**Background**

We build end-of-line packing systems for food, feed and fertiliser plants. Bags and cases of very different weights leave our lines and must be stacked on pallets. We need a four-axis palletizing robot arm that our fitters can set down, plug into our cabinet and run. We will take about 200 a year.

**Goals**

- Carry 130 kg, gripper included, at 2.8 m from the upright turning axis.
- Keep the gripper level in every position.
- Work with the gripper's mounting face anywhere from 300 to 2,000 mm above the floor, between 1.4 and 2.4 m from the turning axis.
- Turn ±180° at the waist and ±360° at the gripper.
- Reach 120°/s at the waist, 100°/s at the shoulder, 110°/s at the elbow and 280°/s at the gripper.
- Repeat a position within ±0.5 mm.

**Constraints**

- If control fails at full speed and load, hard stops must hold waist, shoulder and elbow. Parts used up in this may be renewed.
- In a power cut the arm holds its load and keeps its position reference.
- It stands on a plain concrete floor, within 1,150 x 1,150 mm, and weighs at most 2,200 kg. A forklift with forks of 125 x 50 mm sets it down.
- Grippers fit either ISO 9409-1-125-6-M10 or four M10 screws at 350 x 150 mm. They need 6 bar air through an 8 mm hose, and an eight-pole M12 socket.
- Halls are dusty, at 0 to 40 °C, and work two shifts. Site fitters must be able to change any motor without taking the arm apart.
- Works cost without the cabinet: at most €18,000.

## Design

## What the load asks

The payload weighs 130 x 9.81 = 1,275 N. If a linkage keeps the gripper level, this weight acts on the arm at the wrist pivot. I put the shoulder 415 mm ahead of the waist axis and the gripper axis 235 mm ahead of the wrist pivot. At 2.8 m that leaves 2,150 mm between shoulder and wrist: 1,275 x 2.15 = 2.7 kN m from the payload alone. With the arm's own weight I estimate up to 8.6 kN m at the shoulder.

A lower arm of 1,200 mm and a forearm of 1,165 mm reach 2.8 m with the forearm level and the lower arm 55.2° forward: 1,200 x sin 55.2° + 1,165 = 2,150 mm. The shoulder can go to 85° forward.

## Keeping the gripper level

A fifth motor at the wrist could do it, but costs another motor, reducer, drive and cable. Two parallelograms do it without control. A rear link of 1,200 mm runs from a fixed horn to a bell crank on the elbow axis, and an upper link of 1,165 mm runs from there to the wrist. Opposite sides are equal, so the wrist cannot tilt.

The price is a limit on the forearm: the front parallelogram folds flat when it rises 44°. I hold it between 14° above and 114° below level. At 114° the upper link still has a lever of 425 x sin 22° = 159 mm.

## Why it stands on a pedestal

The hardest point is 2,000 mm high at 2.4 m. With the base on the floor, the forearm would have to rise about 32°. A pedestal of 400 mm brings this down to 5°. At the near low corner the forearm hangs 106° below level, still inside its limit. The pedestal is a 460 mm square tube with a 16 mm wall, between plates, with eight gussets.

## Carrying the arm's weight

The shoulder drive is rated at 4.4 kN m, so about 4.2 kN m must come from elsewhere. A counterweight on a 0.6 m tail would weigh 4,200 / (9.81 x 0.6) = 710 kg and break the mass limit. Two nested springs in a can pull on a lug of the lower arm instead.

The lug is 260 mm from the shoulder and the can's trunnions are 780 mm from it. Upright, the pull of 7 kN has no lever. At 85° forward the springs are 280 mm shorter: 7 + 0.068 x 280 = 26 kN, on a lever of 252 mm, gives 6.5 kN m. I estimate that at most 3.85 kN m is left for the drive.

The elbow motor and reducer sit on the elbow axis. A push rod from the shoulder would take their 66 kg off the arm, which is 66 x 9.81 x 1.2 = 0.78 kN m, but adds a third set of pivots. The springs carry that moment more cheaply.

## Four drives

Each axis has a bought servo motor with brake and absolute encoder, and a bought cycloidal reducer whose own bearings carry the joint.

| Axis | Ratio | Asked | Rated / peak | Motor at top speed |
|---|---|---|---|---|
| Waist | 138.5 | inertia about 3,150 kg m² | 3,400 / 8,000 N m | 2,770 rpm |
| Shoulder | 161 | 3,850 N m (estimate) | 4,400 / 11,000 N m | 2,680 rpm |
| Elbow | 161 | 3,290 N m (estimate) | 3,300 / 7,800 N m | 2,950 rpm |
| Gripper | 81 | 110 N m | 410 / 1,000 N m | 3,780 rpm |

At peak torque the waist gains 8,000 / 3,150 = 2.5 rad/s² and is at full speed after 0.8 s. The gripper's figure is for a 130 kg case of 600 x 400 mm (5.6 kg m²) brought to speed in 0.25 s. The large motors give 5.5 kW at 35 N m, so rated torque ends near 1,500 rpm, a little over half of top speed. Top speed is for mid-move only.

The lower arm is a cast box with 8 mm walls. Even the whole 8.6 kN m on its shallow end, 244 x 112 mm, gives about 26 MPa. In a full crash a shoulder buffer's 130 kN (estimate) on 256 mm makes it 33 kN m and 100 MPa; the iron yields at 320 MPa.

## Stopping a runaway

At the waist, 3,150 x 2.094² / 2 = 6.9 kJ must go somewhere. A polyurethane buffer of 70 x 70 mm takes 2.4 kJ, which suits the shoulder but not the waist. A fixed post also costs range: half of post and dog, 33 mm at a radius of 307 mm, is 6° on each side.

So the dog under the turntable pushes a lever that slides 38 mm either way along a pin. The dog then stands 38 - 15 - 18 = 5 mm past the middle, or 181°. There the lever meets a small buffer on a soft steel bar. In a runaway the bar is pushed through a die. A bar of 25 mm, pushed 100 mm, would brake with 73 kN on the dog (estimate) and tilt the shoulder bearing with about 19 kN m, against 17.6 allowed. So bar and die bore are nine tenths of that size: the bar is 22.5 mm thick, and the force falls with its section to 73 x 0.9² = 59 kN. Over 124 mm this still takes 7.3 kJ, and the tilt is 19 x 0.9² = 15.4 kN m. The stop blocks are 24 mm longer for it, and stand out over their pad on the base. Bar, die and buffer are then renewed. But a motor that still drives adds up to 8,000 x 0.124 / 0.307 = 3.2 kJ. The cabinet must cut the drives before the stop, or the bar needs a longer stroke; the other buffers need the same sum.

Elbow buffers of 40 x 40 mm take 0.5 kJ. Their blow, up to 43 kN, runs through upper link and bell crank, so both are of ductile iron.

## Pieces at 200 a year

Patterns for sand casting pay at this number; permanent dies would not. Welded boxes would need more labour for every arm.

| Pieces | Material | Process, and what it asks |
|---|---|---|
| Base | cast iron | sand cast; cores form cable room and fork pockets |
| Turntable, horn, lower arm, forearm, bell crank, upper link | ductile iron | sand cast; 1.2° draft, 3 mm stock on seats |
| Wrist housing, rear link | aluminium A356 | sand cast; light where the arm carries them |
| Pedestal | steel S235 | flame-cut plate and sawn tube, welded; pads milled afterwards |
| Pivot pins, trunnions, waist stop | 42CrMo4 | turned or milled; running seats ground |
| Crush bars | C10C | turned soft |
| Gears | 16MnCr5 | turned, hobbed, carburised |
| Balancer can | steel S355 | tube, turned and milled parts, welded, then honed |
| Tool flange, caps, rod eye, arm stops | C45 | turned or milled |
| Brackets | steel S355 | laser-cut; most are bent |
| Tool plate | aluminium 6061 | laser-cut, drilled |
| Gaskets; cable glide sheet | NBR; PET | laser-cut |

Each link pivot has two taper roller bearings on a spacer ground to the measured gap. This takes out the play that would spoil repeatability. Lip seals face outward, so greasing pushes dust out.

## Cables and air

Cables and hose rise through a guard tube of 98 mm bore in the hollow waist. An outside loop would need room all round the base. From a clamp in the base to the top of the tube, 1,120 mm of loose PTFE-insulated cores in a braid take the ±180° twist; their loop below the tube glides on the PET sheet. Conduits then follow the arm to the wrist, where air union and M12 socket sit on one bracket. A battery behind a hatch keeps the encoders' count.

## Building and servicing

1. Weld and machine the pedestal; bolt on the base and fit the waist stop.
2. Fit waist reducer, turntable, waist motor and horn.
3. Fit shoulder reducer, lower arm, shoulder motor, then the balancer, which is closed in a press. A jack screw pushes its rod out into the eye.
4. Add forearm with elbow drive, wrist, crank and links, then the harness.
5. Fill the reducers, grease the pivots, and master each axis with a 10 mm pin.

Every motor unscrews from outside and brings its gear out through the seal. At shoulder and elbow a strut that can push and pull must first lock the joint, for a prop holds only a falling arm: at 85° forward the springs' 6.5 kN m lift the unloaded arm, whose weight gives at most 8.6 - 1.275 x 2.32 = 5.6 kN m. Struts, and bosses for them on the castings, are needed before release. Still to be worked out is where the bosses go: a strut must clear links and cables, keep a lever over the shoulder's whole 127° and the elbow's 125°, and bear at least the 3.85 and 3.29 kN m that the drives hold.

## Check against the brief

| Target | Verdict |
|---|---|
| 130 kg at 2.8 m | reach met; torque not shown, as the elbow asks 3,290 of 3,300 N m by estimate |
| Gripper level | met by equal links |
| 300 to 2,000 mm at 1.4 to 2.4 m | met; forearm from 106° below to 5° above level |
| Waist ±180°, gripper ±360° | met; waist stop at 181°, no stop at the gripper |
| Axis speeds | gearing fits; the motors' maker must confirm up to 3,780 rpm; under load to be tested |
| ±0.5 mm | to be tested |
| Hard stops | not met at the waist if its motor still drives: 10.1 kJ against 7.3; all to be tested; in a full waist crash the shoulder bearing is tilted with about 15.4 of the 17.6 kN m allowed |
| Power cut | brakes and battery fitted; holding to be tested |
| Floor area | met: 1,010 x 1,010 mm |
| Concrete floor | eight holes for M20 anchors; their pull in a crash to be worked out |
| 2,200 kg | about 1,800 kg estimated; to be weighed |
| Forks 125 x 50 mm | met: pockets 154 x 92 mm |
| Gripper, air and signal connections | met for ISO flange, 8 mm hose and eight-pole M12; at 350 x 150 mm six screw heads stand out 10 mm and must be countersunk |
| Cabinet | three sockets fitted; pin layout to be agreed with the buyer |
| Dust, 0 to 40 °C, two shifts | to be tested; life of springs, reducers and bearings to be calculated first |
| Motor change | met at waist and gripper; not met at shoulder and elbow, where the arm must be locked first, as the brake comes out with the motor |
| €18,000 | not costed; served by links instead of a fifth drive, springs instead of a larger one, and sand castings |

Weak spots, still open:

- The elbow has almost no margin at its rated torque with the forearm level. Forearm and wrist must be weighed; if they ask more, it needs a larger drive.
- A full waist crash tilts the shoulder bearing with about 15.4 kN m, against 17.6 allowed. Bearing, dog, pin and blocks are inspected afterwards. The braking force is an estimate, so a trial crash must confirm it before release.
- A full elbow crash may make a corner of the crank's fork yield slightly. The crank is renewed after such a crash, as the brief allows; a stress calculation must show that the fork holds until then.

The model that follows has neither the struts for shoulder and elbow nor their bosses yet.

design.py (build123d, millimetres) builds the pieces and their assembly, and ends with product, the parts list, where each made piece names the folder of its shop programs. Its other words: bodies: what moves as one, the first standing still; joins: how the copies of a body hold; joints: a tree, each at 0 in the pose drawn; loops: pins that close a linkage; couples: gears, screws, belts and cables; followers: pushed along until they touch; springs: their two ends; order: each copy with the way it comes from, and how far; show: about six seconds of the product at work; stands: false if it is held, hung or bolted down; mounted: what a wall, door or bench holds; pushed: stays until it is moved on; yearly: how many are made in a year; spec: the ratings, loads, sizes and flows of such a product; drives: what moves each axis; tools: tool points with their payload; harnesses: wires and cables with their ends, holds and runs, cut to length. Part 1 of 5:

FILE: design.py
"""Four-axis palletizing robot, 130 kg at 2.8 m, on its welded pedestal.

The robot reaches toward -x. Its levelling links lie on the -y side (the link side), its motors on the +y side.
Every link is drawn in its side view: X and Y in the plane of the arm, Z toward the link side, Z = 0 on the waist axis.
"""
import functools
import math
from collections import defaultdict, namedtuple

from build123d import *


# ---------------------------------------------------------------- sizes: axes and pose
BASE_Z, WAIST_Z, SHOULDER_Z = 400, 745, 1125  # base's underside, waist carrier's face, shoulder axis
SHOULDER_X = -415
LOWER_ARM, FOREARM = 1200, 1165
REAR_CRANK, REAR_ANGLE = 690, 28  # also from the shoulder to the horn pin
FRONT_CRANK, FRONT_ANGLE = 425, 136  # also from the wrist pivot to its horn pin
FLANGE_X = -235  # axis 4 from the wrist pivot
ARM_ANGLE = 54.5  # the lower arm leans 35.5 back; the forearm is level
LUG_RADIUS, TRUNNION_SPAN = 260, 780  # balancer pin and trunnion from the shoulder axis
BALANCER_Z, UPPER_LINK_Z, REAR_LINK_Z, HORN_EYE_Z = 135, 156, 270, 282  # middle planes, toward the link side

# ---------------------------------------------------------------- sizes: shop practice
DRAFT, STOCK, LEAD_IN = 1.2, 3, 1
EDGE_BREAK, PLATE_BREAK = 0.4, 1.5  # on the rims of faced bosses and laser-cut plates; on flame-cut plates
PLAY, WIDE_PLAY, GRIP = 0.04, 0.06, 0.04  # play comes off sliding pins and pilots, more off the wide ones (h7 in H7); a bearing cup's seat is tight by GRIP
PITCH = {3: 0.5, 4: 0.7, 5: 0.8, 6: 1, 8: 1.25, 10: 1.5, 12: 1.75, 16: 2, 20: 2.5, 24: 3}
FINE = 1.5  # pitch of lock nuts, plugs and fittings
CLEARANCE = {3: 3.4, 4: 4.5, 5: 5.5, 6: 6.6, 8: 9, 10: 11, 12: 13.5, 16: 17.5, 20: 22, 24: 25}
COUNTERBORE = {8: 15, 10: 18, 12: 20, 16: 26}
CAP_HEAD = {3: (5.5, 2.5), 4: (7, 3), 5: (8.5, 4), 6: (10, 5), 8: (13, 6), 10: (16, 8), 12: (18, 10), 16: (24, 14), 20: (30, 17), 24: (36, 19)}
SUNK_HEAD = {6: (13.44, 4), 8: (17.92, 5), 10: (22.4, 6)}
ZERO_D = 10  # each axis is mastered with a pin through two reamed holes, one in each of its links, which are in line in the pose as drawn
WAIST_ZERO, SHOULDER_ZERO, ELBOW_ZERO, FLANGE_ZERO = (303, 205), (262, 39), (204, 268), (130, -34)  # radius and angle about the axis

# ---------------------------------------------------------------- sizes: pedestal and base
FLOOR_SIDE, FLOOR_CLIP, FLOOR_T, ANCHOR_AT = 1010, 100, 30, (355, 455)
BASE_SIDE, BASE_CLIP, TOP_T, BOLT_AT = 790, 38, 40, (255, 355)
TONGUE_W = 360  # the top plate runs on under the connector box
COLUMN_SIDE, COLUMN_WALL, COLUMN_R = 460, 16, 32
SKIM, FOOT_PAD_D = 1, 300  # the four pads under the robot's feet are milled flat after welding
COLUMN_H = BASE_Z + SKIM - TOP_T - FLOOR_T
GUSSET_T, GUSSET_AT, GUSSET_FOOT, GUSSET_TOP = 40, 143, 218, 140
BASE_BOLT_L = 110
BASE_DOWELS, BASE_DOWEL_SUNK, LOCATORS = [(-320, -320), (320, 320)], 28, ("Dowel", "Diamond pin")
FOOT_T, FOOT_RELIEF, WING_X, WING_H = 38, 5, 190, 226
BOX_FRONT, BOX_REAR, BOX_HALF, BOX_H, BASE_WALL = -305, 440, 213, 245, 9
NECK_R, NECK_BORE, NECK_H = 252, 434, 295
SUMP_R, SUMP_Z, SUMP_SEAL, DRAIN_RIB = 207, 200, (110, 130, 12), 34  # the floor of the waist's grease room, its seal on the guard tube and its drain
POCKET_Y, POCKET_Z, POCKET_W, POCKET_H = 296, 163, 154, 92  # fork pockets
PANEL_W, PANEL_H, PANEL_T, PANEL_Z = 424, 234, 6, 126
GASKET_T, GASKET_SQUEEZED = 2, 1.6
HATCH_W, HATCH_H, HATCH_T, HATCH_X, HATCH_Z = 110, 100, 3, 375, 115
BOTTOM_L, BOTTOM_W, BOTTOM_T, BOTTOM_RIM = 570, 360, 3, 20  # the gasketed cover that closes the cable room from below
BOTTOM_Z, LEDGE_T, GLIDE_T = 13, 12, 1  # its seat under a cast ledge; the sheet on it that the cables glide on

# ---------------------------------------------------------------- sizes: stops
# Crushed by half, a buffer bears 30 MPa. The shoulder's then takes 2 kJ at 115 kN, and at 55% the 2.4 kJ of the loaded arm at full speed.
# The elbow's take the 0.5 kJ of the loaded forearm at full speed with 43 kN at most, crushed by 57%.
Buffer = namedtuple("Buffer", "name d length stud")
WAIST_BUFFER, ARM_BUFFER, PAD_BUFFER, BUFFER_STUD = Buffer("Stop buffer", 30, 15, 8), Buffer("Arm buffer", 70, 70, 12), Buffer("Pad buffer", 40, 40, 8), 16
Block = namedtuple("Block", "name height buffer buffer_x screw_l")
ARM_STOP = Block("Arm stop", 74, ARM_BUFFER, -9, 80)
BLOCK_L, BLOCK_W, BLOCK_SCREWS, BLOCK_DOWELS, DOWEL_SUNK = 84, 70, 48, 40, 20
# At the waist a dog drives the stop lever along its pin, and just past the end of the range against a buffer on the head of a soft bar.
# In a runaway the bar is pushed through a die at an even force, and comes out of the block's side; bar, die and buffer are then renewed.
WAIST_BLOCKS, WAIST_BLOCK_H = {-1: "Stop block", 1: "Mirrored stop block"}, 52  # by their side of the base
RAIL_X, RAIL_Y, RAIL_STEP = (372, 418), (12, 229), (48, 26)  # each block is a rail, with a step at its inner end: up to Y, height
END_WALL_X, END_WALL_Y = 270, 201  # from the rail's outer end a wall reaches in under the turntable, and holds pin and die
BLOCK_X, BLOCK_Y, RAIL_SCREWS, RAIL_DOWELS = 397, 126, 56, 120  # the middle of its holes, and their spans
RAIL_DOWEL_D, RAIL_DOWEL_L, RAIL_DOWEL_SUNK = 20, 45, 24
STOP_PIN_X, CRUSH_BAR_X, STOP_AXES_H = 292, 340, 27
STOP_PIN_D, STOP_PIN_SEAT = 40, (25, 16)
LEVER_T, LEVER_HUB_D, LEVER_HUB_L, PADDLE_X, PADDLE_H = 30, 53, 60, (275, 335), 82  # the dog strikes the paddle
REBATE, TOE = (9, 14.5), (7, 14)  # how far under the rail, and how high; the lever's toe runs in the rails' rebate, which keeps the paddle upright
CRUSH_BAR_D, CRUSH_HEAD, CRUSH_STROKE = 22.5, (32, 5), 124
DIE_D, DIE_FLANGE, DIE_BORE, DIE_LAND, DIE_LEAN, DIE_PLAY = 34, (42, 4), 20.7, 4, 12, 0.1  # its cone leans so many degrees
DOG_SIZE, DOG_R, DOG_SCREWS, DOG_SUNK, DOG_GRIP = (66, 36, 42), 307, 34, 12, 28  # it is keyed in a slot under the turntable's rim
STOP_PAD, STOP_PAD_Y = BOX_H + 3, (174, 206)  # its height, and where its two ends reach in; the blocks stand out over it

# ---------------------------------------------------------------- sizes: turntable, from the waist carrier's face
DECK_R, DECK_RIM_R, DECK_H, DECK_UNDER = 285, 320, 85, -8
GEAR_ROOM_R, GEAR_ROOM_H, DECK_TOP, DECK_WALL, DECK_RING = 150, 53, 16, 10, (170, 214)
WALL_Z, HORN_Z, CHEEK_Z, STRUT_Z = (-36, 0), (262, 310), (-125, 50), (-80, 60)
TABLE_PARTING, HORN_PARTING = -16, 299
HORN_FOOT_X, HORN_FOOT_L, HORN_FOOT_W, HORN_FOOT_T = 40, 410, 48, 30  # the horn stands on the deck behind its skirt
HORN_SCREWS_X, HORN_DOWELS_X, HORN_BOSS_T, HORN_DOWEL_SUNK = (-115, -40, 40, 115, 215), (-148, 170), 26, 15
CHEEK_R, CHEEK_NECK_R, SHROUD_R, MOTOR_DISH_R = 218, 188, 194, 162
WAIST_MOTOR_ANGLE = 74
ADAPTER_H, ADAPTER_PLATE, ADAPTER_NECK, ADAPTER_PILOT, ADAPTER_SUNK, ADAPTER_PCD = 80, 22, 160, 110, 10, 134
DECK_SCREW_ANGLES = (24, 38, 110, 124, 214, 230, 246, 262, 278, 294, 310, 326)  # clear of wall, strut and motor
TUBE_OD, TUBE_ID, TUBE_FLANGE, TUBE_PCD = 108, 98, 140, 125

# ---------------------------------------------------------------- sizes: arms, crank, links and wrist
ARM_HUB_R, ARM_HEAD_R, ARM_WAIST, ARM_WALL = 202, 182, 122, 8
ARM_BACK, ARM_PARTING, ARM_CROWN = 70, 125, 860  # the link-side face is crowned about a line at Z = -ARM_CROWN
ARM_FACE = [(-260, 245, 0), (200, 245, 2000), (828, 234, 50), (896, 182, 50), (1040, 168, 400), (1440, 168, 0)]  # X, Z, blend
SHOULDER_DISH_R, SHOULDER_DISH_Z, SHOULDER_FACE = 186, 168, 125
ELBOW_DISH_R, ELBOW_DISH_Z, ELBOW_FACE = 165, 133, 85
SHOULDER_CLOCK = 60  # the carrier's screws from the arm's middle line
DISH_PLUGS = {"Shoulder": (240, (180, 300)), "Elbow": (212, (180, 300))}  # circle and angles of the grease plugs between each carrier's screws
COVER_D, COVER_T, COVER_PCD, COVER_BORE = 140, 6, 122, 90
ARM_STOP_R, ARM_STOP_ANGLE, OVERRUN = 265, 24, 0.5  # the shoulder's buffers touch OVERRUN degrees past its range
SHOULDER_RANGE = [90 - ARM_ANGLE + a for a in (-42, 85)]  # 42 back to 85 forward of upright
FORE_DRUM_R, FORE_NOSE_R, FORE_HALF, FORE_WALL, FORE_PARTING = 185, 85, 52, 8, -32
FORE_BACK = [(-1300, -52, 0), (-680, -52, 1500), (-170, -150, 400), (240, -150, 0)]  # the motor-side face: X, Z, blend
FORE_EAR_Z = (-58, -26)
FORE_SLOTS = [(-976, 116, 36), (-490, 226, 68)]  # middle, length, height
FORE_STOP_AT, FORE_STOP_SIZE = (-428, 74), (72, 56, 64)
FORE_STOP_SCREWS, FORE_STOP_DOWELS, FORE_DOWEL_SUNK, FORE_STOP_BOSS = 44, 30, 15, 22
FORE_RISE, CRANK_BUFFER_X, CRANK_BUFFER_Z = 15, -416, 101  # so far above level the forearm's block lies flat on the crank's buffer, which leans as much
CRANK_Z, CRANK_PARTING, CRANK_HALF, CRANK_HUB_R, CRANK_HUB_Z = (174, 220), 198, 46, 70, (150, 243)
CRANK_BEARING_Z = (183, 207)  # backs of the two cups
AXLE_FLANGE, AXLE_PCD, AXLE_SUNK, AXLE_T = 130, 100, 8, 22
CRANK_CAP_D, CRANK_CAP_T, CRANK_CAP_PCD = 136, 10, 114
EYE_R, LINK_HALF, PANEL_DEPTH, SIDE_GAP = 50, 24, 4, 4
CRANK_BOSS, WRIST_BOSS = 70, 38  # the lengths that hold the two stub pins
UPPER_LINK_Y, REAR_LINK_HALF = (55, 130), 40
LINK_BUFFER_X, LINK_BUFFER_Z, LINK_BOSS_L = -394, -18, 84  # the link is widened toward the motor side round the buffer that stops the falling forearm
LINK_HOLLOWS = (23, 34)  # the iron link's long panels, at the crank and at the wrist, are this deep on the motor side
LINK_POCKET_D, LINK_POCKET_DEPTH = 60, 14  # that buffer's foot is sunk, with room to bulge
WRIST_HALF, WRIST_PLATE, WRIST_HUB_R, WRIST_DRUM_R = 123, 35, 66, 116
WRIST_UNDER, WRIST_MOTOR_Y = -155, -58
TOOL_FLANGE_D, TOOL_FLANGE_H, TOOL_PCD, TOOL_RECESS = 180, 42, 125, 80  # face to ISO 9409-1-125-6-M10
TOOL_PLATE = (390, 190, 15)

# ---------------------------------------------------------------- sizes: balancer, along its axis from the trunnions
CAN_OD, CAN_WALL, CAN_FRONT, CAN_REAR = 203, 5, -345, 322
CAN_BORE, CAN_ID, CAN_HONED = CAN_OD - 2 * CAN_WALL, 193.5, CAN_REAR - 8  # as bought; honed after welding, up to the rear cover's spigot
COLLAR_D, COLLAR_FRONT, COLLAR_L, COLLAR_PCD, COLLAR_SCREWS = 218, -386, 59, 206, 12
FRONT_COVER_T, REAR_COVER_T, JACK_WALL = 14, 20, 14
SADDLE_SIDE, SADDLE_TOP = 66, 123
ROD_D, ROD_L, ROD_START, ROD_EYE_R, ROD_EYE_L, ROD_EYE_H = 35, 755, 45, 46, 100, 66
ROD_END_D, ROD_END_L, ROD_TIP_D, ROD_CONE_L = 34, 69, 30, 4  # this end slips through bush and wiper; one cone leads it in, another the running face
ROD_FLATS, ROD_FLATS_L = 30, 14  # for the spanner that turns the cross hole into line
SEAT_T, SEAT_WEB, BAND_W, BAND_T, BAND_PLAY, CROSS_PIN_X = 22, 14, 15, 1.5, 0.4, 75
GUIDE_L, GUIDE_WALL, PILOT_L = 280, 3, 15  # with the shoulder's buffer crushed by 55%, guide and pilot are 37 apart and the springs 22 from solid
SPRING_STEP = 14  # a step on seat and cover centres the outer spring, and carries the inner one
TRUNNION_FLANGE, TRUNNION_PCD, TRUNNION_D, TRUNNION_T = 166, 136, 60, 8
Spherical = namedtuple("Spherical", "bore od width ring ball grip")  # width: of the inner ring; ring: of the outer one, whose seat is tight by grip (M7)
SPHERICAL = Spherical(30, 47, 22, 18, 40.7, 0.02)  # GE30-UK-2RS: it takes no grease, and follows the trunnion as the springs bend the horn
Spring = namedtuple("Spring", "name wire outer coils free step")
# Together they give 68 N/mm: 7 kN with the arm upright; 26 kN and 6.5 kN m at full stretch, with 680 MPa (800 at the inside of the coil).
SPRINGS = INNER_SPRING, OUTER_SPRING = Spring("Inner spring", 16, 138, 16.5, 760, SPRING_STEP), Spring("Outer spring", 22, 188, 11.5, 760, 0)

# ---------------------------------------------------------------- sizes: bought units
Taper = namedtuple("Taper", "name bore od width cup land seal")  # land: the shaft under its lip seal; seal: that seal's width
SMALL_TAPER, WRIST_TAPER = Taper("32006", 30, 55, 17, 13, 40, 7), Taper("32008", 40, 68, 19, 14.5, 50, 8)
CRANK_TAPER = Taper("32010", 50, 80, 20, 15.5, 60, 8)
LOCK_NUT = {30: (44, 11), 50: (68, 13)}  # GUK6, GUK10: they lock themselves, and take an axial socket, 53 and 78.5 across
Pivot = namedtuple("Pivot", "name taper back eye fork cap pcd")  # back, eye, fork: half widths of shoulder, eye and fork
LINK_PIVOT, WRIST_PIVOT = Pivot("Link", SMALL_TAPER, 3, 28, 58, 90, 72), Pivot("Wrist", WRIST_TAPER, 28, 57, 125, 114, 92)
CAP_T, CAP_PILOT, EYE_CAP_T, PIN_SHORT, COUPLER_HOLE = 6, 3, 11, 1, 20
GEAR_BEARING = (120, 150, 16)  # 6824, with C3 clearance
GEAR_GRIP, GEAR_FLOAT = 0.015, 0.5  # the centre gear's seats are k5; it stands on its lower bearing, and the upper one floats in the deck
SPACER_STOCK = 0.45  # on each face of a spacer's blank; bearings of normal class and their shoulder ask for up to 0.75 more than its drawn length
FLUSH_PLUG_L, GREASE_NIPPLE_PITCH = 10, 1
GREASE_NIPPLE_D = 10  # thread, major diameter
GREASE_NIPPLE_DEEP = 5.5  # length of the thread
GREASE_NIPPLE_AF = 11  # hexagon, across flats
GREASE_NIPPLE_BODY = 3  # height of the hexagon
GREASE_NIPPLE_ANGLE = 0  # the head's lean from the thread's axis
GREASE_NIPPLE_Z = 3  # height at which the head's axis leaves the thread's
GREASE_NIPPLE_OUT = 0  # along the head's axis to its foot
GREASE_NIPPLE_HEAD = 6.5  # diameter of the head's bead, which the coupler grips
Fitting = namedtuple("Fitting", "m pitch length flats head nose nose_l bore")
AIR_UNION, GRIPPER_SOCKET = Fitting(16, FINE, 16, 22, 6, 17, 14, 7), Fitting(16, FINE, 20, 19, 5, 12, 12, 0)

Motor = namedtuple("Motor", "name side length pilot pcd screw flange shaft shaft_l key end_screw kw torque kg")
LARGE_MOTOR = Motor("Large motor", 200, 370, 180, 215, 12, 18, 32, 58, (10, 8, 32), 8, 5.5, 35, 38)
ELBOW_MOTOR = Motor("Elbow motor", 150, 335, 130, 165, 10, 14, 32, 58, (10, 8, 32), 8, 4.5, 26, 22)
WRIST_MOTOR = Motor("Wrist motor", 110, 222, 95, 115, 8, 12, 19, 40, (6, 6, 20), 6, 2, 6.4, 7)
MOTOR_SPIGOT, KEY_FROM, SOCKET_OUT, SOCKET_APART, SOCKET_BACK = 4, 9, 22, 22, 72

# Depths are measured from the carrier's face. race: bore, outside and width of a main bearing; outputs: screw, circle, angles.
Reducer = namedtuple("Reducer", "name length flange_d flange pilot tail out_d head back race pcd count screw notch outputs module sun wheel gears pins kg")
THIRDS = (0, 120, 240)
SIXES = [a + 13.4 * (k - 2.5) for a in THIRDS for k in range(6)]
PAIRS = [a + 10.5 * k for a in THIRDS for k in (-1, 1)]
WAIST = Reducer("Waist", 125, 504, (15, 50), 440, 396, 410, 34, 125, (330, 376, 20), 480, 20, 12, 40,
                [(16, 380, DECK_SCREW_ANGLES)], 2, 78, 45, (4, 20), 60, 80)
SHOULDER = Reducer("Shoulder", 140, 370, (90, 120), 328, 328, 296, 28, 125, (256, 304, 22), 348, 24, 12, 0,
                   [(12, 268, SIXES), (16, 196, PAIRS)], 1.5, 18, 72, (127, 139), 40, 66)
ELBOW = Reducer("Elbow", 125, 325, (80, 110), 284, 284, 258, 28, 110, (220, 264, 20), 304, 16, 12, 0,
                [(10, 236, SIXES), (16, 176, PAIRS)], 1.5, 18, 72, (112, 124), 40, 44)
WRIST = Reducer("Wrist", 68, 205, (8, 53), 160, 160, 128, 20, 56, (120, 140, 9), 188, 16, 8, 22,
                [(10, 104, range(15, 360, 60))], 1.25, 20, 40, (58, 67), 40, 10)
MOTOR_GAP = 85  # from the back of the shoulder or elbow reducer to its motor's flange
WAIST_MODULE, WAIST_PINION, WAIST_WHEEL, WAIST_TEETH_Z, BACKLASH = 2.5, 28, 112, (31, 50), 0.15  # a hob of 63 runs out between the centre gear's two rims
Pinion = namedtuple("Pinion", "motor hub hub_end neck teeth_z module teeth seal")  # along the shaft from the motor's flange
ARM_PINION = Pinion(LARGE_MOTOR, 50, 62, 22, (84, 99), SHOULDER.module, SHOULDER.sun, (50, 72, 8))
WRIST_PINION = Pinion(WRIST_MOTOR, 35, 62, 21, (82, 93), WRIST.module, WRIST.sun, (35, 52, 7))
WAIST_DRIVE_PINION = Pinion(LARGE_MOTOR, 80, 70, 56, (114, 141), WAIST_MODULE, WAIST_PINION, (80, 100, 10))
HUB_FROM = 5  # a pinion's hub starts just clear of the motor's spigot

Clamp = namedtuple("Clamp", "name bore height screws width")
LARGE_CLAMP, SMALL_CLAMP = Clamp("Large conduit clamp", 42.5, 36, 66, 38), Clamp("Small conduit clamp", 28, 26, 48, 30)
TRUNK_CLAMP, BRANCH_CLAMP = Clamp("Trunk clamp", 31, 36, 58, 30), Clamp("Branch clamp", 22, 26, 44, 30)
BASE_CLAMP = TRUNK_CLAMP._replace(name="Base clamp", bore=25)
SHEET_T, BEND_R, BEND_K, OUTLETS_APART = 6, 8, 0.38, 38
Socket = namedtuple("Socket", "name length holes contacts insert")  # heavy-duty bulkhead housings, 43 wide, holes 32 apart across; contacts: pitches and counts
# No plug fits another's socket: the three inserts differ.
POWER_SOCKET = Socket("Socket 24B", 140, 130, (13, 6.7, 2, 10), "size 24B, with five modules of 4 poles, 830 V 40 A, in a frame with leading earth contacts and five earth terminals")
FEEDBACK_SOCKET = Socket("Feedback socket", 113, 103, (6, 6.7, 4, 10), "size 16B, EMC housing, with insert of 40 poles, 250 V 10 A, and coding pins")
USER_SOCKET = Socket("Socket 16B", 113, 103, (13, 6.7, 2, 8), "size 16B, with insert of 16 poles, 500 V 16 A, and coding bushes")
PANEL_SOCKETS = [(POWER_SOCKET, -150), (FEEDBACK_SOCKET, -78), (USER_SOCKET, -10)]
SPARE_PORT, SOCKET_H = (52, 0), 28  # a plugged thread M20 for a cable gland; the housings' height
AIR_INLET, EARTH_STUD, LUG_T, LOCK_WASHER = (129, -5), (129, -60), 1, (6.4, 11, 0.7)
BOARD_SIZE, BOARD_AT, BOARD_HOLES, STANDOFF = (140, 60, 1.6), (108, 55), (130, 50), 15

# ================================================================ drawing aids
ON_BASE = (Align.CENTER, Align.CENTER, Align.MIN)
HANGING = (Align.CENTER, Align.CENTER, Align.MAX)
HERE, FLIP, UPRIGHT, SIDE_VIEW, ALONG_X = Location(), Rot(180, 0, 0), Rot(-90, 0, 0), Rot(90, 0, 0), Rot(0, 90, 0)
Hub = namedtuple("Hub", "x y r")


def polar(r, angle, about=(0, 0)):
    return about[0] + r * math.cos(math.radians(angle)), about[1] + r * math.sin(math.radians(angle))


def up(z):
    return Pos(0, 0, z)


def turn(angle):
    return Rot(0, 0, angle)


def circle_of(frame, pcd, angles, start=0):
    """Places on a bolt circle: at the given angles, or so many evenly spaced."""
    angles = [start + 360 * k / angles for k in range(angles)] if isinstance(angles, int) else angles
    return [frame * Pos(*polar(pcd / 2, a)) for a in angles]


def grid_of(frame, across, along=0):
    """Two or four places about the frame's origin."""
    return [frame * Pos(x, y) for x in sorted({-across / 2, across / 2}) for y in sorted({-along / 2, along / 2})]


def corners_of(frame, a, b):
    """Two places at each corner of a square plate."""
    return grid_of(frame, 2 * a, 2 * b) + grid_of(frame, 2 * b, 2 * a)


def raised(places, z):
    return [p * up(z) for p in places]


def outline(*nodes):
    """A face drawn anticlockwise round hubs, Hub(x, y, r), and through corners, (x, y, blend radius)."""
    legs = []
    for a, b in zip(nodes, nodes[1:] + nodes[:1]):
        ra, rb = (n.r if isinstance(n, Hub) else 0 for n in (a, b))
        outward = math.degrees(math.atan2(b[1] - a[1], b[0] - a[0]) - math.acos((ra - rb) / math.dist(a[:2], b[:2])))
        legs.append([Vector(polar(ra, outward, a)), Vector(polar(rb, outward, b)), Vector(polar(1, outward + 90))])
    for k, node in enumerate(nodes):
        if not isinstance(node, Hub):
            back = node[2] * math.tan(math.radians(legs[k - 1][2].get_angle(legs[k][2])) / 2)
            legs[k - 1][1] -= legs[k - 1][2] * back
            legs[k][0] += legs[k][2] * back
    with BuildSketch() as sketch:
        with BuildLine():
            for k, node in enumerate(nodes):
                if node[2]:
                    TangentArc(legs[k - 1][1], legs[k][0], tangent=legs[k - 1][2])
                Line(legs[k][0], legs[k][1])
        make_face()
    return sketch.face()


def disc(r, x=0, y=0):
    return Face(Wire.make_circle(r, Plane((x, y, 0))))


def oblong(x0, x1, y0, y1, r):
    return outline((x0, y0, r), (x1, y0, r), (x1, y1, r), (x0, y1, r))


def oval(x0, x1, r, y=0):
    return outline(Hub(x0, y, r), Hub(x1, y, r))


def clipped_square(side, clip, r=0):
    h = side / 2
    return outline(*[(x, y, r) for x, y in ((h, clip - h), (h, h - clip), (h - clip, h), (clip - h, h),
                                            (-h, h - clip), (-h, clip - h), (clip - h, -h), (h - clip, -h))])


def prism(face, low, high):
    return Solid.extrude(up(low) * face, (0, 0, high - low))


def slab(face, low, high, parting, r_low=0, r_high=0, bevel=False):
    """Cast metal, or a cast pocket, between two levels: widest nearest the parting, drafted away from it, its far edges rounded or bevelled."""
    widest = min(max(parting, low), high)
    with BuildPart() as block:
        for end, r in ((low, r_low), (high, r_high)):
            if end != widest:
                half = Solid.extrude_taper(face, (0, 0, abs(end - widest)), DRAFT)
                if r:
                    rim = half.edges().group_by(Axis.Z)[-1]
                    half = half.chamfer(r, None, rim) if bevel else half.fillet(r, rim)
                add(up(widest) * (half if end > widest else half.mirror(Plane.XY)))
    return block.part


def window(face, low, high, parting):
    """A cast opening, narrowest at the parting."""
    return [slab(face, parting, high, high), slab(face, low, parting, low)]


def pad(frame, length, width, root):
    """A cast pad with machining stock, from the level root out to the frame, which faces along Z or against it."""
    top = (frame * up(STOCK)).position.Z
    heading = Plane(frame).x_dir
    face = Pos(frame.position.X, frame.position.Y) * turn(math.degrees(math.atan2(heading.Y, heading.X))) * oblong(-length / 2, length / 2, -width / 2, width / 2, 10)
    return slab(face, min(root, top), max(root, top), root)


def brow(part, parting, side):
    """The edges in which a casting's drafted flanks end on one side of the parting."""
    flanks = [f for f in part.faces() if abs(f.normal_at().Z) < 0.05]
    edges = [e for f in flanks for e in f.edges()]
    return [e for e in edges if edges.count(e) == 1 and (e.center().Z - parting) * side > 1]


# outer, inner: (diameter, up to Z), ...; an inner diameter of 0 is solid; nose: a radius on the far edge of the largest diameter; funnel: a wide chamfer on the bore's far edge;
# lean: a small step up in diameter is a cone that leans so many degrees
Turned = namedtuple("Turned", "start outer inner nose funnel lean", defaults=[(), 0, 0, 0])


def contour(shape, inside=False):
    """The (radius, Z) points along one side of a turned piece, with a lead-in chamfer on every free edge."""
    steps = (shape.inner or [(0, shape.outer[-1][1])]) if inside else shape.outer
    sign, start, points = -1 if inside else 1, shape.start, []
    sizes = [-math.inf, *(sign * d / 2 for d, _ in steps), -math.inf]
    groove = [0 < k <= len(steps) and sizes[k - 1] > sizes[k] < sizes[k + 1] for k in range(len(sizes))]
    for k, (d, end) in enumerate(steps, 1):
        sharp = lambda n: groove[n] or not d or sizes[k] - sizes[n] < 2 or (inside and d < 25 and 0 < n <= len(steps))  # so is a screw's hole under a floor
        first, last = (0 if sharp(n) else LEAD_IN / (2 if end - start < 4 else 1) for n in (k - 1, k + 1))
        if shape.nose and not inside and sizes[k] == max(sizes):
            last = 0
        if shape.funnel and inside and k == len(steps):
            last = shape.funnel
        if shape.lean and k > 1 and 0 < (rise := (d - steps[k - 2][0]) / 2) < 2:
            start += rise / math.tan(math.radians(shape.lean))
        points += [(d / 2 - sign * first, start)] * bool(first) + [(d / 2, start + first), (d / 2, end - last)] + [(d / 2 - sign * last, end)] * bool(last)
        start = end
    return points


def revolved(*points, nose=0):
    with BuildPart() as solid:
        with BuildSketch(Plane.XZ) as section:
            Polygon(*points, align=None)
            if nose:
                fillet(section.vertices().group_by(Axis.X)[-1].sort_by(Axis.Y)[-1], nose)
        revolve(axis=Axis.Z)
    return solid.part


def turned(shape):
    return revolved(*contour(shape), *contour(shape, inside=True)[::-1], nose=shape.nose)


def sleeve(bore, od, low, high):
    return revolved((bore / 2, low), (od / 2, low), (od / 2, high), (bore / 2, high))


def gear_face(module, teeth):
    """Involute teeth of 20 degrees, one of them centred on +X."""
    pitch_r = module * teeth / 2
    base, root, tip = pitch_r * math.cos(math.radians(20)), pitch_r - 1.25 * module, pitch_r + module
    involute = lambda r: math.degrees(math.tan(a := math.acos(min(base / r, 1))) - a)
    half = lambda r: 90 / teeth - math.degrees(BACKLASH / 2 / pitch_r) + involute(pitch_r) - involute(r)
    foot = max(base, root)
    radii, edges = (foot, (foot + tip) / 2, tip), []
    for k in range(teeth):
        middle, following = 360 * k / teeth, 360 * (k + 1) / teeth
        for side in (-1, 1):
            edges.append(Edge.make_three_point_arc(*[polar(r, middle + side * half(r)) for r in radii]))
            if foot > root:
                edges.append(Edge.make_line(*[polar(r, middle + side * half(foot)) for r in (root, foot)]))
        edges.append(Edge.make_line(polar(tip, middle - half(tip)), polar(tip, middle + half(tip))))
        edges.append(Edge.make_line(polar(root, middle + half(foot)), polar(root, following - half(foot))))
    return Face(Wire(edges))


# ---------------------------------------------------------------- machined features; a place's Z points out of the metal
Cut = namedtuple("Cut", "kind places d depth thread pitch sink length", defaults=[0, 0, 0, 0])


def listed(places):
    return places if isinstance(places, list) else [places]


def faced(places, d, above=2 * STOCK):
    return Cut("face", listed(places), d, above)


def strip(places, length, width, above=2 * STOCK):
    return Cut("strip", listed(places), width, above, length=length)


def bored(places, d, depth, lead=LEAD_IN):
    return Cut("bore", listed(places), d, depth, sink=lead)


def line_bored(ends, d, depth):
    """Two bores that are roughed each from its own end, and finished in one pass through both."""
    return Cut("bore", ends, d, depth, sink=LEAD_IN, length=math.dist(*(end.position for end in ends)))


def drilled(places, d, depth):
    return Cut("drill", listed(places), d, depth)


def reamed(places, d, depth):
    return Cut("ream", listed(places), d, depth, sink=0.5)


def tapped(places, m, depth, pitch=None, hole=None):
    pitch = pitch or PITCH[m]
    return Cut("tap", listed(places), m, hole or depth + 3 * pitch, depth, pitch)


def tapped_through(places, m, wall, pitch=None):
    return tapped(places, m, wall + 2.5 * (pitch or PITCH[m]), pitch)


def grease_way(places, depth):
    """The thread for a nipple, and the hole that leads on from it."""
    return tapped(places, GREASE_NIPPLE_D, 9, GREASE_NIPPLE_PITCH, max(depth, 12))


def countersunk(places, m, depth):
    return Cut("drill", listed(places), CLEARANCE[m], depth, sink=(SUNK_HEAD[m][0] - CLEARANCE[m]) / 2)


def counterbored(places, m, depth, sunk=None):
    return [drilled(places, CLEARANCE[m], depth), Cut("counterbore", listed(places), COUNTERBORE[m], sunk or m + 1)]


def cutter(cut):
    """The room that one feature takes out."""
    r = cut.d / 2
    if cut.kind == "strip":
        return prism(oblong(-cut.length / 2, cut.length / 2, -r, r, 10), 0, cut.depth)
    if cut.kind == "face":
        return revolved((0, 0), (r, 0), (r, cut.depth), (0, cut.depth))
    mouth = [(r, -cut.sink), (r + cut.sink, 0)] if cut.sink else [(r, 0)]
    if cut.kind == "tap":
        core = round(cut.d - cut.pitch + 0.01, 1) / 2
        return revolved((0, -cut.depth), (core, -cut.depth), (core, -cut.thread), (r, -cut.thread), *mouth, (0, 0))
    return revolved((0, -cut.depth), (r, -cut.depth), *mouth, (0, 0))


def machined(blank, cuts):
    with BuildPart() as piece:
        add(blank)
        for kinds in (("face", "strip"), ("bore",), ("counterbore",), ("drill", "ream", "tap")):
            tools = [place * tool for cut in cuts if cut.kind in kinds for tool in [cutter(cut)] for place in cut.places]
            if tools:
                add(tools, mode=Mode.SUBTRACT)
    return piece.part


# ---------------------------------------------------------------- bent brackets
Bracket = namedtuple("Bracket", "name flat bends screws clamp clamp_at ties", defaults=[()])  # bends: (X in the flat, angle); clamp_at, ties: places in the flat


def allowance(angle):
    return math.radians(abs(angle)) * (BEND_R + BEND_K * SHEET_T)


def bend_axis(x, angle):
    return Pos(x - allowance(angle) / 2, 0, SHEET_T + BEND_R if angle > 0 else -BEND_R)


def legs_of(bracket):
    """For each leg, the move from the flat to the bent piece."""
    legs = [HERE]
    for x, angle in bracket.bends:
        axis = bend_axis(x, angle)
        legs.append(legs[-1] * axis * Rot(0, -angle, 0) * axis.inverse() * Pos(-allowance(angle), 0))
    return legs


def clamp_seat(bracket):
    return legs_of(bracket)[-1] * bracket.clamp_at * up(SHEET_T)


def bracket_cuts(bracket):
    if bracket.clamp is None:
        return [tapped_through(grid_of(clamp_seat(bracket), OUTLETS_APART), 16, SHEET_T, FINE)]
    return [tapped_through(grid_of(clamp_seat(bracket), 0, bracket.clamp.screws), 6, SHEET_T)]


def bracket_flat(bracket):
    with BuildSketch() as flat:
        add(outline(*bracket.flat))
        with Locations(*bracket.screws, *bracket.ties):
            Circle(CLEARANCE[6] / 2, mode=Mode.SUBTRACT)
    return flat.face()


def make_bracket(bracket):
    flat = prism(bracket_flat(bracket), 0, SHEET_T)
    between = lambda x0, x1: flat & prism(oblong(x0, x1, -500, 500, 0), -1, SHEET_T + 1)
    limits = [-500, *(x + side * allowance(a) / 2 for x, a in bracket.bends for side in (-1, 1)), 900]
    with BuildPart() as piece:
        for k, leg in enumerate(legs_of(bracket)):
            plate = between(limits[2 * k], limits[2 * k + 1])
            add(leg * plate)
            if k < len(bracket.bends):
                x, angle = bracket.bends[k]
                hinge = Axis(bend_axis(x, angle).position, (0, -angle, 0)).located(leg)
                revolve(leg * plate.faces().sort_by(Axis.X)[-1], hinge, abs(angle))
    return machined(piece.part, bracket_cuts(bracket))


def strip_flat(x0, x1, half):
    return (x0, -half, 4), (x1, -half, 4), (x1, half, 4), (x0, half, 4)


ACROSS = turn(90)
REAR_BRACKET = Bracket("Rear bracket", strip_flat(-14, 178, 42), [(104, -30)], grid_of(HERE, 0, 40), LARGE_CLAMP, Pos(154, 0))
SIDE_BRACKET = Bracket("Side bracket", ((-32, -23, 4), (96, -23, 3), (96, -129, 4), (216, -129, 4), (216, -45, 4), (146, -45, 6), (108, 23, 6), (-32, 23, 4)),
                       [(74, 90), (160, 70)], grid_of(HERE, 40, 24), LARGE_CLAMP, Pos(193, -87, SHEET_T) * FLIP)  # toed out, so that the shoulder's slack bows away from the arm
SHOULDER_BRACKET = Bracket("Shoulder bracket", ((-26, -27, 4), (284, -27, 10), (304, -38, 6), (378, 1, 6), (358, 38, 6), (336, 27, 10), (-26, 27, 4)),
                           [(42, 90), (222, -90)], grid_of(HERE, 26, 30), LARGE_CLAMP, Pos(332, 0) * turn(-62))
ARM_BRACKET = Bracket("Arm bracket", ((-24, -36, 4), (112, -36, 3), (112, -134, 4), (166, -134, 4), (166, 36, 4), (-24, 36, 4)),
                      [(38, 90), (94, -90)], grid_of(HERE, 22, 44), LARGE_CLAMP, Pos(139, -72) * turn(-10))
ELBOW_BRACKET = Bracket("Elbow bracket", ((-24, -14, 4), (46, -14, 4), (46, 132, 4), (-116, 132, 4), (-116, 74, 4), (-24, 74, 3)),
                        [], grid_of(Pos(5, 10), 36, 22), LARGE_CLAMP, Pos(-60, 104) * turn(78))
LOOP_BRACKET = Bracket("Loop bracket", strip_flat(-14, 150, 34), [(28, 90), (92, -90)], grid_of(HERE, 0, 36), SMALL_CLAMP, Pos(128, 0))
OUTLET_BRACKET = Bracket("Outlet bracket", strip_flat(-14, 136, 24), [(28, 90)], grid_of(HERE, 0, 28), None, Pos(96, 0))  # air and signals for the gripper
TIE_BAR = Bracket("Tie bar", strip_flat(-14, 330, 33), [(28, 90)], grid_of(HERE, 0, 30), BRANCH_CLAMP, Pos(184, 0, SHEET_T) * FLIP * ACROSS,
                  [Pos(184 + 25 * k, 0) for k in range(-5, 6) if abs(k) > 1])
WAIST_POST = Bracket("Waist post", strip_flat(-14, 116, 38), [(28, 90)], grid_of(HERE, 0, 36), TRUNK_CLAMP, Pos(100, 0, SHEET_T) * FLIP)
BASE_BRACKET = Bracket("Base bracket", strip_flat(-14, 300, 38), [(28, 90)], grid_of(HERE, 0, 36), BASE_CLAMP, Pos(280, 0, SHEET_T) * FLIP)


# ================================================================ features that several castings share
def engaged(m):
    """Depth of a tapped hole that takes 1.5 diameters of screw."""
    return round(1.5 * m + 2.5 * PITCH[m] + 1)


def motor_seat(frame, pinion, face_d, wall):
    """Face, pilot, seal seat and hub's bore for a servo motor."""
    motor, (hub, seal_od, seal_w) = pinion.motor, pinion.seal
    return [faced(frame, face_d), bored(frame, motor.pilot, HUB_FROM), bored(frame * up(-HUB_FROM), seal_od, seal_w + 2),
            bored(frame * up(-HUB_FROM - seal_w - 2), hub + 8, wall - HUB_FROM - seal_w, 0)]


def case_seat(frame, unit, face_d):
    """Face, pilot and screws for a reducer's case."""
    return [faced(frame, face_d), bored(frame, unit.pilot, min(unit.length - unit.flange[1], 20) + 2),
            tapped(circle_of(frame, unit.pcd, unit.count), unit.screw, engaged(unit.screw))]


def carrier_seat(frame, unit, web, pilot):
    """Recess and counterbored screws for a reducer's carrier, whose face is the frame."""
    return [bored(frame * up(-pilot) * FLIP, unit.out_d, pilot),
            *(cut for m, pcd, angles in unit.outputs for cut in counterbored(circle_of(frame * up(web), pcd, angles), m, web + 1))]


def cap_seat(frame, pivot, above=2 * STOCK):
    return [faced(frame, pivot.cap + 14, above), tapped(circle_of(frame, pivot.pcd, 6, 30), 6, 13)]


def eye_seats(frame, pivot):
    """Two cups go in from opposite sides, back to back on a shoulder."""
    ends = [frame * up(pivot.eye), frame * FLIP * up(pivot.eye)]
    return [bored(ends, pivot.taper.od - GRIP, pivot.eye - pivot.back), bored(frame * up(pivot.back), pivot.taper.od - 7, 2 * pivot.back + 1, 0)]


def fork_seats(frame, pivot, above=2 * STOCK):
    """Both cheeks of a fork are line-bored for the pin and faced for its caps."""
    ends = [frame * up(pivot.fork), frame * FLIP * up(pivot.fork)]
    return [*cap_seat(ends[0], pivot, above), *cap_seat(ends[1], pivot, above), line_bored(ends, pivot.taper.land, pivot.fork - pivot.eye - SIDE_GAP + 1)]


def stub_seats(frame, boss):
    """The boss that carries a stub pin, behind the eye whose middle is the frame."""
    near, far = frame * up(-LINK_PIVOT.eye - SIDE_GAP), frame * FLIP * up(LINK_PIVOT.eye + SIDE_GAP + boss)
    return [faced(near, 2 * EYE_R + 8), *cap_seat(far, LINK_PIVOT), bored(far, SMALL_TAPER.land, boss + 1)]


def stub_boss(frame, boss, parting):
    x, y, z = frame.position
    near = z - LINK_PIVOT.eye - SIDE_GAP
    return slab(disc(EYE_R, x, y), near - boss - STOCK, near + STOCK, parting)


def fork_gap(frame, reach=62):
    """The cored slot of a fork that opens toward -X."""
    half = LINK_PIVOT.eye + SIDE_GAP
    with BuildPart() as gap:
        add(prism(oblong(-130, reach, -130, 130, 0), -half, half))
        fillet(gap.edges().filter_by(Axis.Y).group_by(Axis.X)[-1], 5)
    return gap.part.moved(frame)


def bracket_seat(frame, bracket, face_d, depth=14):
    return [faced(frame, face_d), tapped([frame * p for p in bracket.screws], 6, depth)]


def block_dowels(frame):
    return reamed(grid_of(frame, 0, BLOCK_DOWELS), 16, DOWEL_SUNK + 1)


def elbow_ear():
    """The ear for the mastering hole, alike on both arms; as it lies in the forearm."""
    radius, angle = ELBOW_ZERO
    return turn(angle) * outline((172, -26, 6), Hub(radius, 0, 14), (172, 26, 6))


TOOLING_D = 6  # holes by which a casting is screwed to its fixture


# ================================================================ pedestal
FLOOR_CUTS = [drilled(corners_of(up(FLOOR_T), *ANCHOR_AT), CLEARANCE[20], FLOOR_T + 1)]
FEET_APART = BASE_SIDE / 2 + WING_X
TOP_VENTS = [drilled(grid_of(up(TOP_T), 200, 200), TOOLING_D, TOP_T + 1)]  # vent the box while it is welded, and are plugged afterwards
TOP_PADS = [faced(grid_of(up(TOP_T - SKIM), FEET_APART, FEET_APART), FOOT_PAD_D)]
TOP_CUTS = [drilled(corners_of(up(TOP_T - SKIM), *BOLT_AT), CLEARANCE[24], TOP_T), reamed([Pos(x, y, TOP_T - SKIM) for x, y in BASE_DOWELS], 20, BASE_DOWEL_SUNK + 1),
            tapped(TOP_VENTS[0].places, 16, 14, FINE)]


def make_floor_plate():
    with BuildPart() as plate:
        extrude(clipped_square(FLOOR_SIDE, FLOOR_CLIP), FLOOR_T)
        chamfer(plate.edges().filter_by(Plane.XY), PLATE_BREAK)
    return machined(plate.part, FLOOR_CUTS)


def top_plate_face():
    with BuildSketch() as plate:
        add(clipped_square(BASE_SIDE, BASE_CLIP))
        add(oblong(0, BOX_REAR, -TONGUE_W / 2, TONGUE_W / 2, 10))
    return plate.face()


def make_top_plate():
    with BuildPart() as plate:
        extrude(top_plate_face(), TOP_T)
        chamfer(plate.edges().filter_by(Plane.XY), PLATE_BREAK)
    return machined(plate.part, TOP_VENTS + TOP_PADS + TOP_CUTS)


def make_column():
    with BuildPart() as column:
        with BuildSketch():
            RectangleRounded(COLUMN_SIDE, COLUMN_SIDE, COLUMN_R)
            RectangleRounded(COLUMN_SIDE - 2 * COLUMN_WALL, COLUMN_SIDE - 2 * COLUMN_WALL, COLUMN_R - COLUMN_WALL, mode=Mode.SUBTRACT)
        extrude(amount=COLUMN_H)
    return column.part


def gusset_face():
    return outline((0, 0, 0), (GUSSET_FOOT, 0, 0), (GUSSET_TOP, COLUMN_H, 0), (0, COLUMN_H, 0))


def make_gusset():
    with BuildPart() as gusset:
        extrude(gusset_face(), GUSSET_T)
    return gusset.part


# ================================================================ base, from the middle of its underside, Z up
PANEL_SEAT = Plane((BOX_REAR, 0, PANEL_Z), (0, 1, 0), (1, 0, 0)).location
HATCH_SEAT = Pos(HATCH_X, -BOX_HALF, HATCH_Z) * SIDE_VIEW
PANEL_SCREWS = grid_of(HERE, PANEL_W - 20, PANEL_H - 20) + grid_of(HERE, 135, PANEL_H - 20) + grid_of(HERE, PANEL_W - 20)
HATCH_SCREWS = grid_of(HERE, HATCH_W - 14, HATCH_H - 14)
BATTERY_SCREWS = grid_of(Pos(0, -22), 30)
STOP_SEAT = up(STOP_PAD)
SUMP_SEAT = up(SUMP_Z + STOCK)
DRAIN_SEAT = Pos(BOX_FRONT, 0, SUMP_Z + 8) * ALONG_X * FLIP
BASE_ZERO = Pos(*polar(*WAIST_ZERO), BOX_H + 25)
EARTH_X, EARTH_Y = 380, 178
EARTH_SEATS = [Pos(EARTH_X, EARTH_Y, z) * ALONG_X for z in (60, 92)]  # bosses, ground bright, on a rib that looks out of the connector plate's opening
BASE_BLOCKS = [STOP_SEAT * Pos(BLOCK_X, side * BLOCK_Y) for side in WAIST_BLOCKS]
RAIL_SEAT, END_WALL_SEATS = STOP_SEAT * Pos(sum(RAIL_X) / 2, 0), grid_of(STOP_SEAT * Pos((END_WALL_X + RAIL_X[0]) / 2, 0), 0, sum(STOP_PAD_Y))
BOTTOM_SEAT = up(BOTTOM_Z) * FLIP
BOTTOM_SCREWS = [*(p for k in (1, 3, 5) for p in grid_of(HERE, k * (BOTTOM_L - BOTTOM_RIM) / 5, BOTTOM_W - BOTTOM_RIM)), *grid_of(HERE, BOTTOM_L - BOTTOM_RIM, 114)]

BASE_CUTS = [
    *case_seat(up(NECK_H), WAIST, 2 * NECK_R + 6),
    faced(corners_of(up(FOOT_T), *BOLT_AT) + [Pos(x, y, FOOT_T) for x, y in BASE_DOWELS], 46),
    drilled(corners_of(FLIP, *BOLT_AT), CLEARANCE[24], FOOT_T + STOCK + 1),
    reamed([Pos(x, y) * FLIP for x, y in BASE_DOWELS], 20, FOOT_T + STOCK + 1),
    faced(grid_of(FLIP, FEET_APART, FEET_APART), FOOT_PAD_D),
    faced(SUMP_SEAT, SUMP_SEAL[1] + 30), bored(SUMP_SEAT, *SUMP_SEAL[1:]), bored(SUMP_SEAT * up(-SUMP_SEAL[2]), SUMP_SEAL[0] + 4, 6, 0),
    faced(BASE_ZERO, 64), reamed(BASE_ZERO, ZERO_D, 18),
    strip(grid_of(BOTTOM_SEAT, 0, BOTTOM_W - BOTTOM_RIM), BOTTOM_L + 6, BOTTOM_RIM + 6, STOCK + 1),
    strip(grid_of(BOTTOM_SEAT, BOTTOM_L - BOTTOM_RIM), BOTTOM_RIM + 6, BOTTOM_W + 6, STOCK + 1), tapped_through([BOTTOM_SEAT * p for p in BOTTOM_SCREWS], 6, LEDGE_T),
    strip(RAIL_SEAT, RAIL_X[1] - RAIL_X[0] + 20, 2 * STOP_PAD_Y[1] + 12), strip(END_WALL_SEATS, RAIL_X[0] - END_WALL_X + 22, STOP_PAD_Y[1] - STOP_PAD_Y[0] + 32),
    reamed([p for block in BASE_BLOCKS for p in grid_of(block, 0, RAIL_DOWELS)], RAIL_DOWEL_D, RAIL_DOWEL_SUNK + 1),
    tapped_through([p for block in BASE_BLOCKS for p in grid_of(block, 0, RAIL_SCREWS)], 16, 35)]
BASE_SIDE_CUTS = [tapped([PANEL_SEAT * p for p in PANEL_SCREWS], 6, 13), tapped_through([HATCH_SEAT * p for p in HATCH_SCREWS], 4, BASE_WALL + 1),
                  tapped(DRAIN_SEAT, 16, 14, FINE, 8 - BOX_FRONT - SUMP_R), faced(EARTH_SEATS, 24), tapped(EARTH_SEATS, 6, 13)]
BASE_TOOLING = [drilled(grid_of(face, 240, 2 * POCKET_Y), TOOLING_D, 20) for face in (up(WING_H), up(POCKET_Z - POCKET_H / 2 - BASE_WALL) * FLIP)]


def bottom_face(inset, r):
    return oblong(inset - BOTTOM_L / 2, BOTTOM_L / 2 - inset, inset - BOTTOM_W / 2, BOTTOM_W / 2 - inset, r)


def stop_pad_face():
    """Under both blocks of the waist stop, and under the lever's toe."""
    inner, outer = STOP_PAD_Y
    half = [(RAIL_X[1] + 4, outer, 6), (END_WALL_X - 4, outer, 6), (END_WALL_X - 4, inner, 6), (RAIL_X[0] - 6, inner, 10)]
    return outline(*half, *[(x, -y, r) for x, y, r in half[::-1]])


@functools.cache
def base_skin():
    edge = BASE_SIDE / 2 - 2
    wings = [(BOX_FRONT + 3, -BOX_HALF, 20), (-WING_X, -edge, 20), (WING_X, -edge, 20), (-BOX_FRONT, -BOX_HALF + 10, 20)]
    with BuildPart() as skin:
        add(slab(clipped_square(BASE_SIDE, BASE_CLIP, 8), -STOCK, FOOT_T + STOCK, -STOCK, r_high=4))
        add(slab(outline(*wings, *[(x, -y, r) for x, y, r in wings[::-1]]), FOOT_T, WING_H, FOOT_T, r_high=10))
        with BuildPart() as box:  # the connector box; cores leave its faces square for the covers
            extrude(up(FOOT_RELIEF + 2) * oblong(BOX_FRONT, BOX_REAR, -BOX_HALF, BOX_HALF, 0), BOX_H - FOOT_RELIEF - 2)
            fillet(box.edges().group_by(Axis.Z)[-1].sort_by(Axis.X)[:3] + box.edges().filter_by(Axis.Z).group_by(Axis.X)[0], 6)
        add(revolved((0, WING_H - 5), (NECK_R + 14, WING_H - 5), (NECK_R + 13, BOX_H + 2), (NECK_R + 5, BOX_H + 6), (NECK_R + 1, BOX_H + 14),
                     (NECK_R, NECK_H + STOCK), (0, NECK_H + STOCK)))
        add([slab(stop_pad_face(), BOX_H - 5, STOP_PAD + STOCK, BOX_H - 5), pad(BASE_ZERO, 42, 42, BOX_H - 5)])
        with Locations(up(FOOT_RELIEF), up(FOOT_RELIEF) * ACROSS):  # it stands on four corner feet
            Box(2 * WING_X, BASE_SIDE + 20, 20, align=HANGING, mode=Mode.SUBTRACT)
    return skin.part


@functools.cache
def base_room():
    half = BOX_HALF - BASE_WALL
    with BuildPart() as room:
        add(slab(oblong(BOX_FRONT + BASE_WALL, 300, -half, half, 30), -40, BOX_H - BASE_WALL, -40, r_high=10))
        add(slab(oblong(-262, 262, 2 - BOX_HALF, BOX_HALF - 2, 30), -40, WING_H - BASE_WALL, -40, r_high=8))
        add(slab(oblong(BASE_WALL - BASE_SIDE / 2, BOX_FRONT - 2, 10 - WING_X, WING_X - 10, 14), -40, FOOT_T - 10, -40, r_high=6))
        add(prism(oblong(250, BOX_REAR - 20, -half + 1, half - 1, 12), 20, BOX_H - 32))
        add(PANEL_SEAT * prism(oblong(20 - PANEL_W / 2, PANEL_W / 2 - 20, 20 - PANEL_H / 2, PANEL_H / 2 - 20, 10), -22, 40))
        add(HATCH_SEAT * prism(oblong(14 - HATCH_W / 2, HATCH_W / 2 - 14, 14 - HATCH_H / 2, HATCH_H / 2 - 14, 8), -30, 40))
        under, boss, mouth = SUMP_Z - BASE_WALL, SUMP_SEAL[1] / 2 + 10, SUMP_SEAL[0] / 2 - 2
        with BuildPart(mode=Mode.SUBTRACT):  # what hangs in the cable room: the sump with the rib for its drain, the rib for the earth leads
            add(revolved((0, under - 5), (boss, under - 5), (boss + 6, under), (SUMP_R + 3, under), (SUMP_R + 10, under + 7), (SUMP_R + 10, BOX_H), (0, BOX_H)))
            add(prism(oblong(-110, 110, -BOX_HALF - 6, BOX_HALF + 6, 6), under + 1, BOX_H))
            add(prism(oblong(BOX_FRONT, 10 - SUMP_R, -DRAIN_RIB / 2, DRAIN_RIB / 2, 0), under + 1, BOX_H))
            add([prism(oblong(EARTH_X - 22, EARTH_X - 2, EARTH_Y - 16, BOX_HALF, 4), 10, 108), *[seat * prism(disc(10), -3, 0.4) for seat in EARTH_SEATS]])
        with BuildPart(mode=Mode.SUBTRACT):  # the ledge for the bottom cover
            add(prism(oblong(BOX_FRONT, BOX_REAR, -BOX_HALF, BOX_HALF, 0), -40, BOTTOM_Z + LEDGE_T))
            add([slab(bottom_face(-7, 14), -41, BOTTOM_Z - STOCK, -41), slab(bottom_face(BOTTOM_RIM - 1, 8), -41, 40, -41),
                 slab(bottom_face(BOTTOM_RIM - 5, 14), BOTTOM_Z + LEDGE_T - 7, 40, 40, r_low=8, bevel=True)], mode=Mode.SUBTRACT)
        add(revolved((0, under - 20), (mouth, under - 20), (mouth, SUMP_Z + 2 * STOCK), (boss - 2, SUMP_Z + 2 * STOCK), (boss + 4, SUMP_Z), (SUMP_R - 6, SUMP_Z),
                     (SUMP_R, SUMP_Z + 6), (SUMP_R, NECK_H - 40), (NECK_BORE / 2, NECK_H - 28), (NECK_BORE / 2, NECK_H + 40), (0, NECK_H + 40)))
        for side in (0, 180):
            wing = outline((-286, BOX_HALF + 7, 14), (286, BOX_HALF + 7, 14), (WING_X - 5, 384, 14), (5 - WING_X, 384, 14))
            add(turn(side) * slab(wing, -40, POCKET_Z - POCKET_H / 2 - BASE_WALL, -40, r_high=8))
        with BuildSketch(Plane.YZ):
            with Locations((-POCKET_Y, POCKET_Z), (POCKET_Y, POCKET_Z)):
                RectangleRounded(POCKET_W, POCKET_H, 8)
        extrude(amount=340, both=True)
    return room.part


def base_casting():
    return base_skin() - base_room()


def make_base():
    return machined(base_casting(), BASE_TOOLING + BASE_CUTS + BASE_SIDE_CUTS)


# ================================================================ turntable, from the middle of the waist carrier's face
SHOULDER_AT = (SHOULDER_X, SHOULDER_Z - WAIST_Z)
TRUNNION_AT = (SHOULDER_X + TRUNNION_SPAN, SHOULDER_AT[1])
HORN_EYE = Pos(*polar(REAR_CRANK, REAR_ANGLE, SHOULDER_AT), HORN_EYE_Z)
DECK = UPRIGHT * up(DECK_H)
ADAPTER_SEAT = DECK * Pos(*polar(WAIST_MODULE * (WAIST_PINION + WAIST_WHEEL) / 2, WAIST_MOTOR_ANGLE))
CHEEK_SEAT = Pos(*SHOULDER_AT, SHOULDER_FACE - SHOULDER.flange[1])
SHOULDER_MOTOR_SEAT = Pos(*SHOULDER_AT, SHOULDER_FACE - SHOULDER.length - MOTOR_GAP) * FLIP
MOTOR_WALL = 26
TRUNNION_SEATS = [Pos(*TRUNNION_AT, HORN_Z[1] - STOCK), Pos(*TRUNNION_AT, 2 * BALANCER_Z - HORN_Z[1] + STOCK) * FLIP]
SIDE_BRACKET_SEAT = Pos(-138, 146, HORN_Z[1] + 1)
REAR_BRACKET_SEATS = [Pos(272, 124, HORN_Z[1] + 1), Pos(272, 132, WALL_Z[0] - 1) * FLIP]
TIE_BAR_SEAT = DECK * Pos(218, 119, 1) * turn(-90)
WAIST_POST_SEAT = DECK * Pos(0, -71, -1) * ACROSS
SHOULDER_PLUGS = circle_of(SHOULDER_MOTOR_SEAT, 250, (90, 270))
WAIST_PLUGS = circle_of(DECK * up(-2), 260, (222, 318))
DOG_SEAT = UPRIGHT * Pos(-DOG_R, 0, DECK_UNDER - STOCK + DOG_SUNK) * FLIP
TABLE_ZERO = UPRIGHT * Pos(*polar(*WAIST_ZERO), DECK_UNDER - STOCK) * FLIP
CHEEK_ZERO, REAR_STOP_Z = Pos(*polar(*SHOULDER_ZERO, SHOULDER_AT), CHEEK_Z[1]), -34
HORN_SEAT = Pos(HORN_FOOT_X, DECK_H + 2, HORN_Z[0] - HORN_FOOT_W / 2 - 3) * UPRIGHT
HORN_SCREWS, HORN_DOWELS = ([HORN_SEAT * Pos(x - HORN_FOOT_X, 0) for x in row] for row in (HORN_SCREWS_X, HORN_DOWELS_X))
DECK_SIDE = HORN_Z[0] - 2


def trunnion_seat(frame):
    return [faced(frame, TRUNNION_FLANGE + 2, 3 * STOCK), bored(frame, TRUNNION_D, HORN_Z[1] - HORN_Z[0] - STOCK + 1),
            tapped(circle_of(frame, TRUNNION_PCD, 6, 30), 8, engaged(8))]
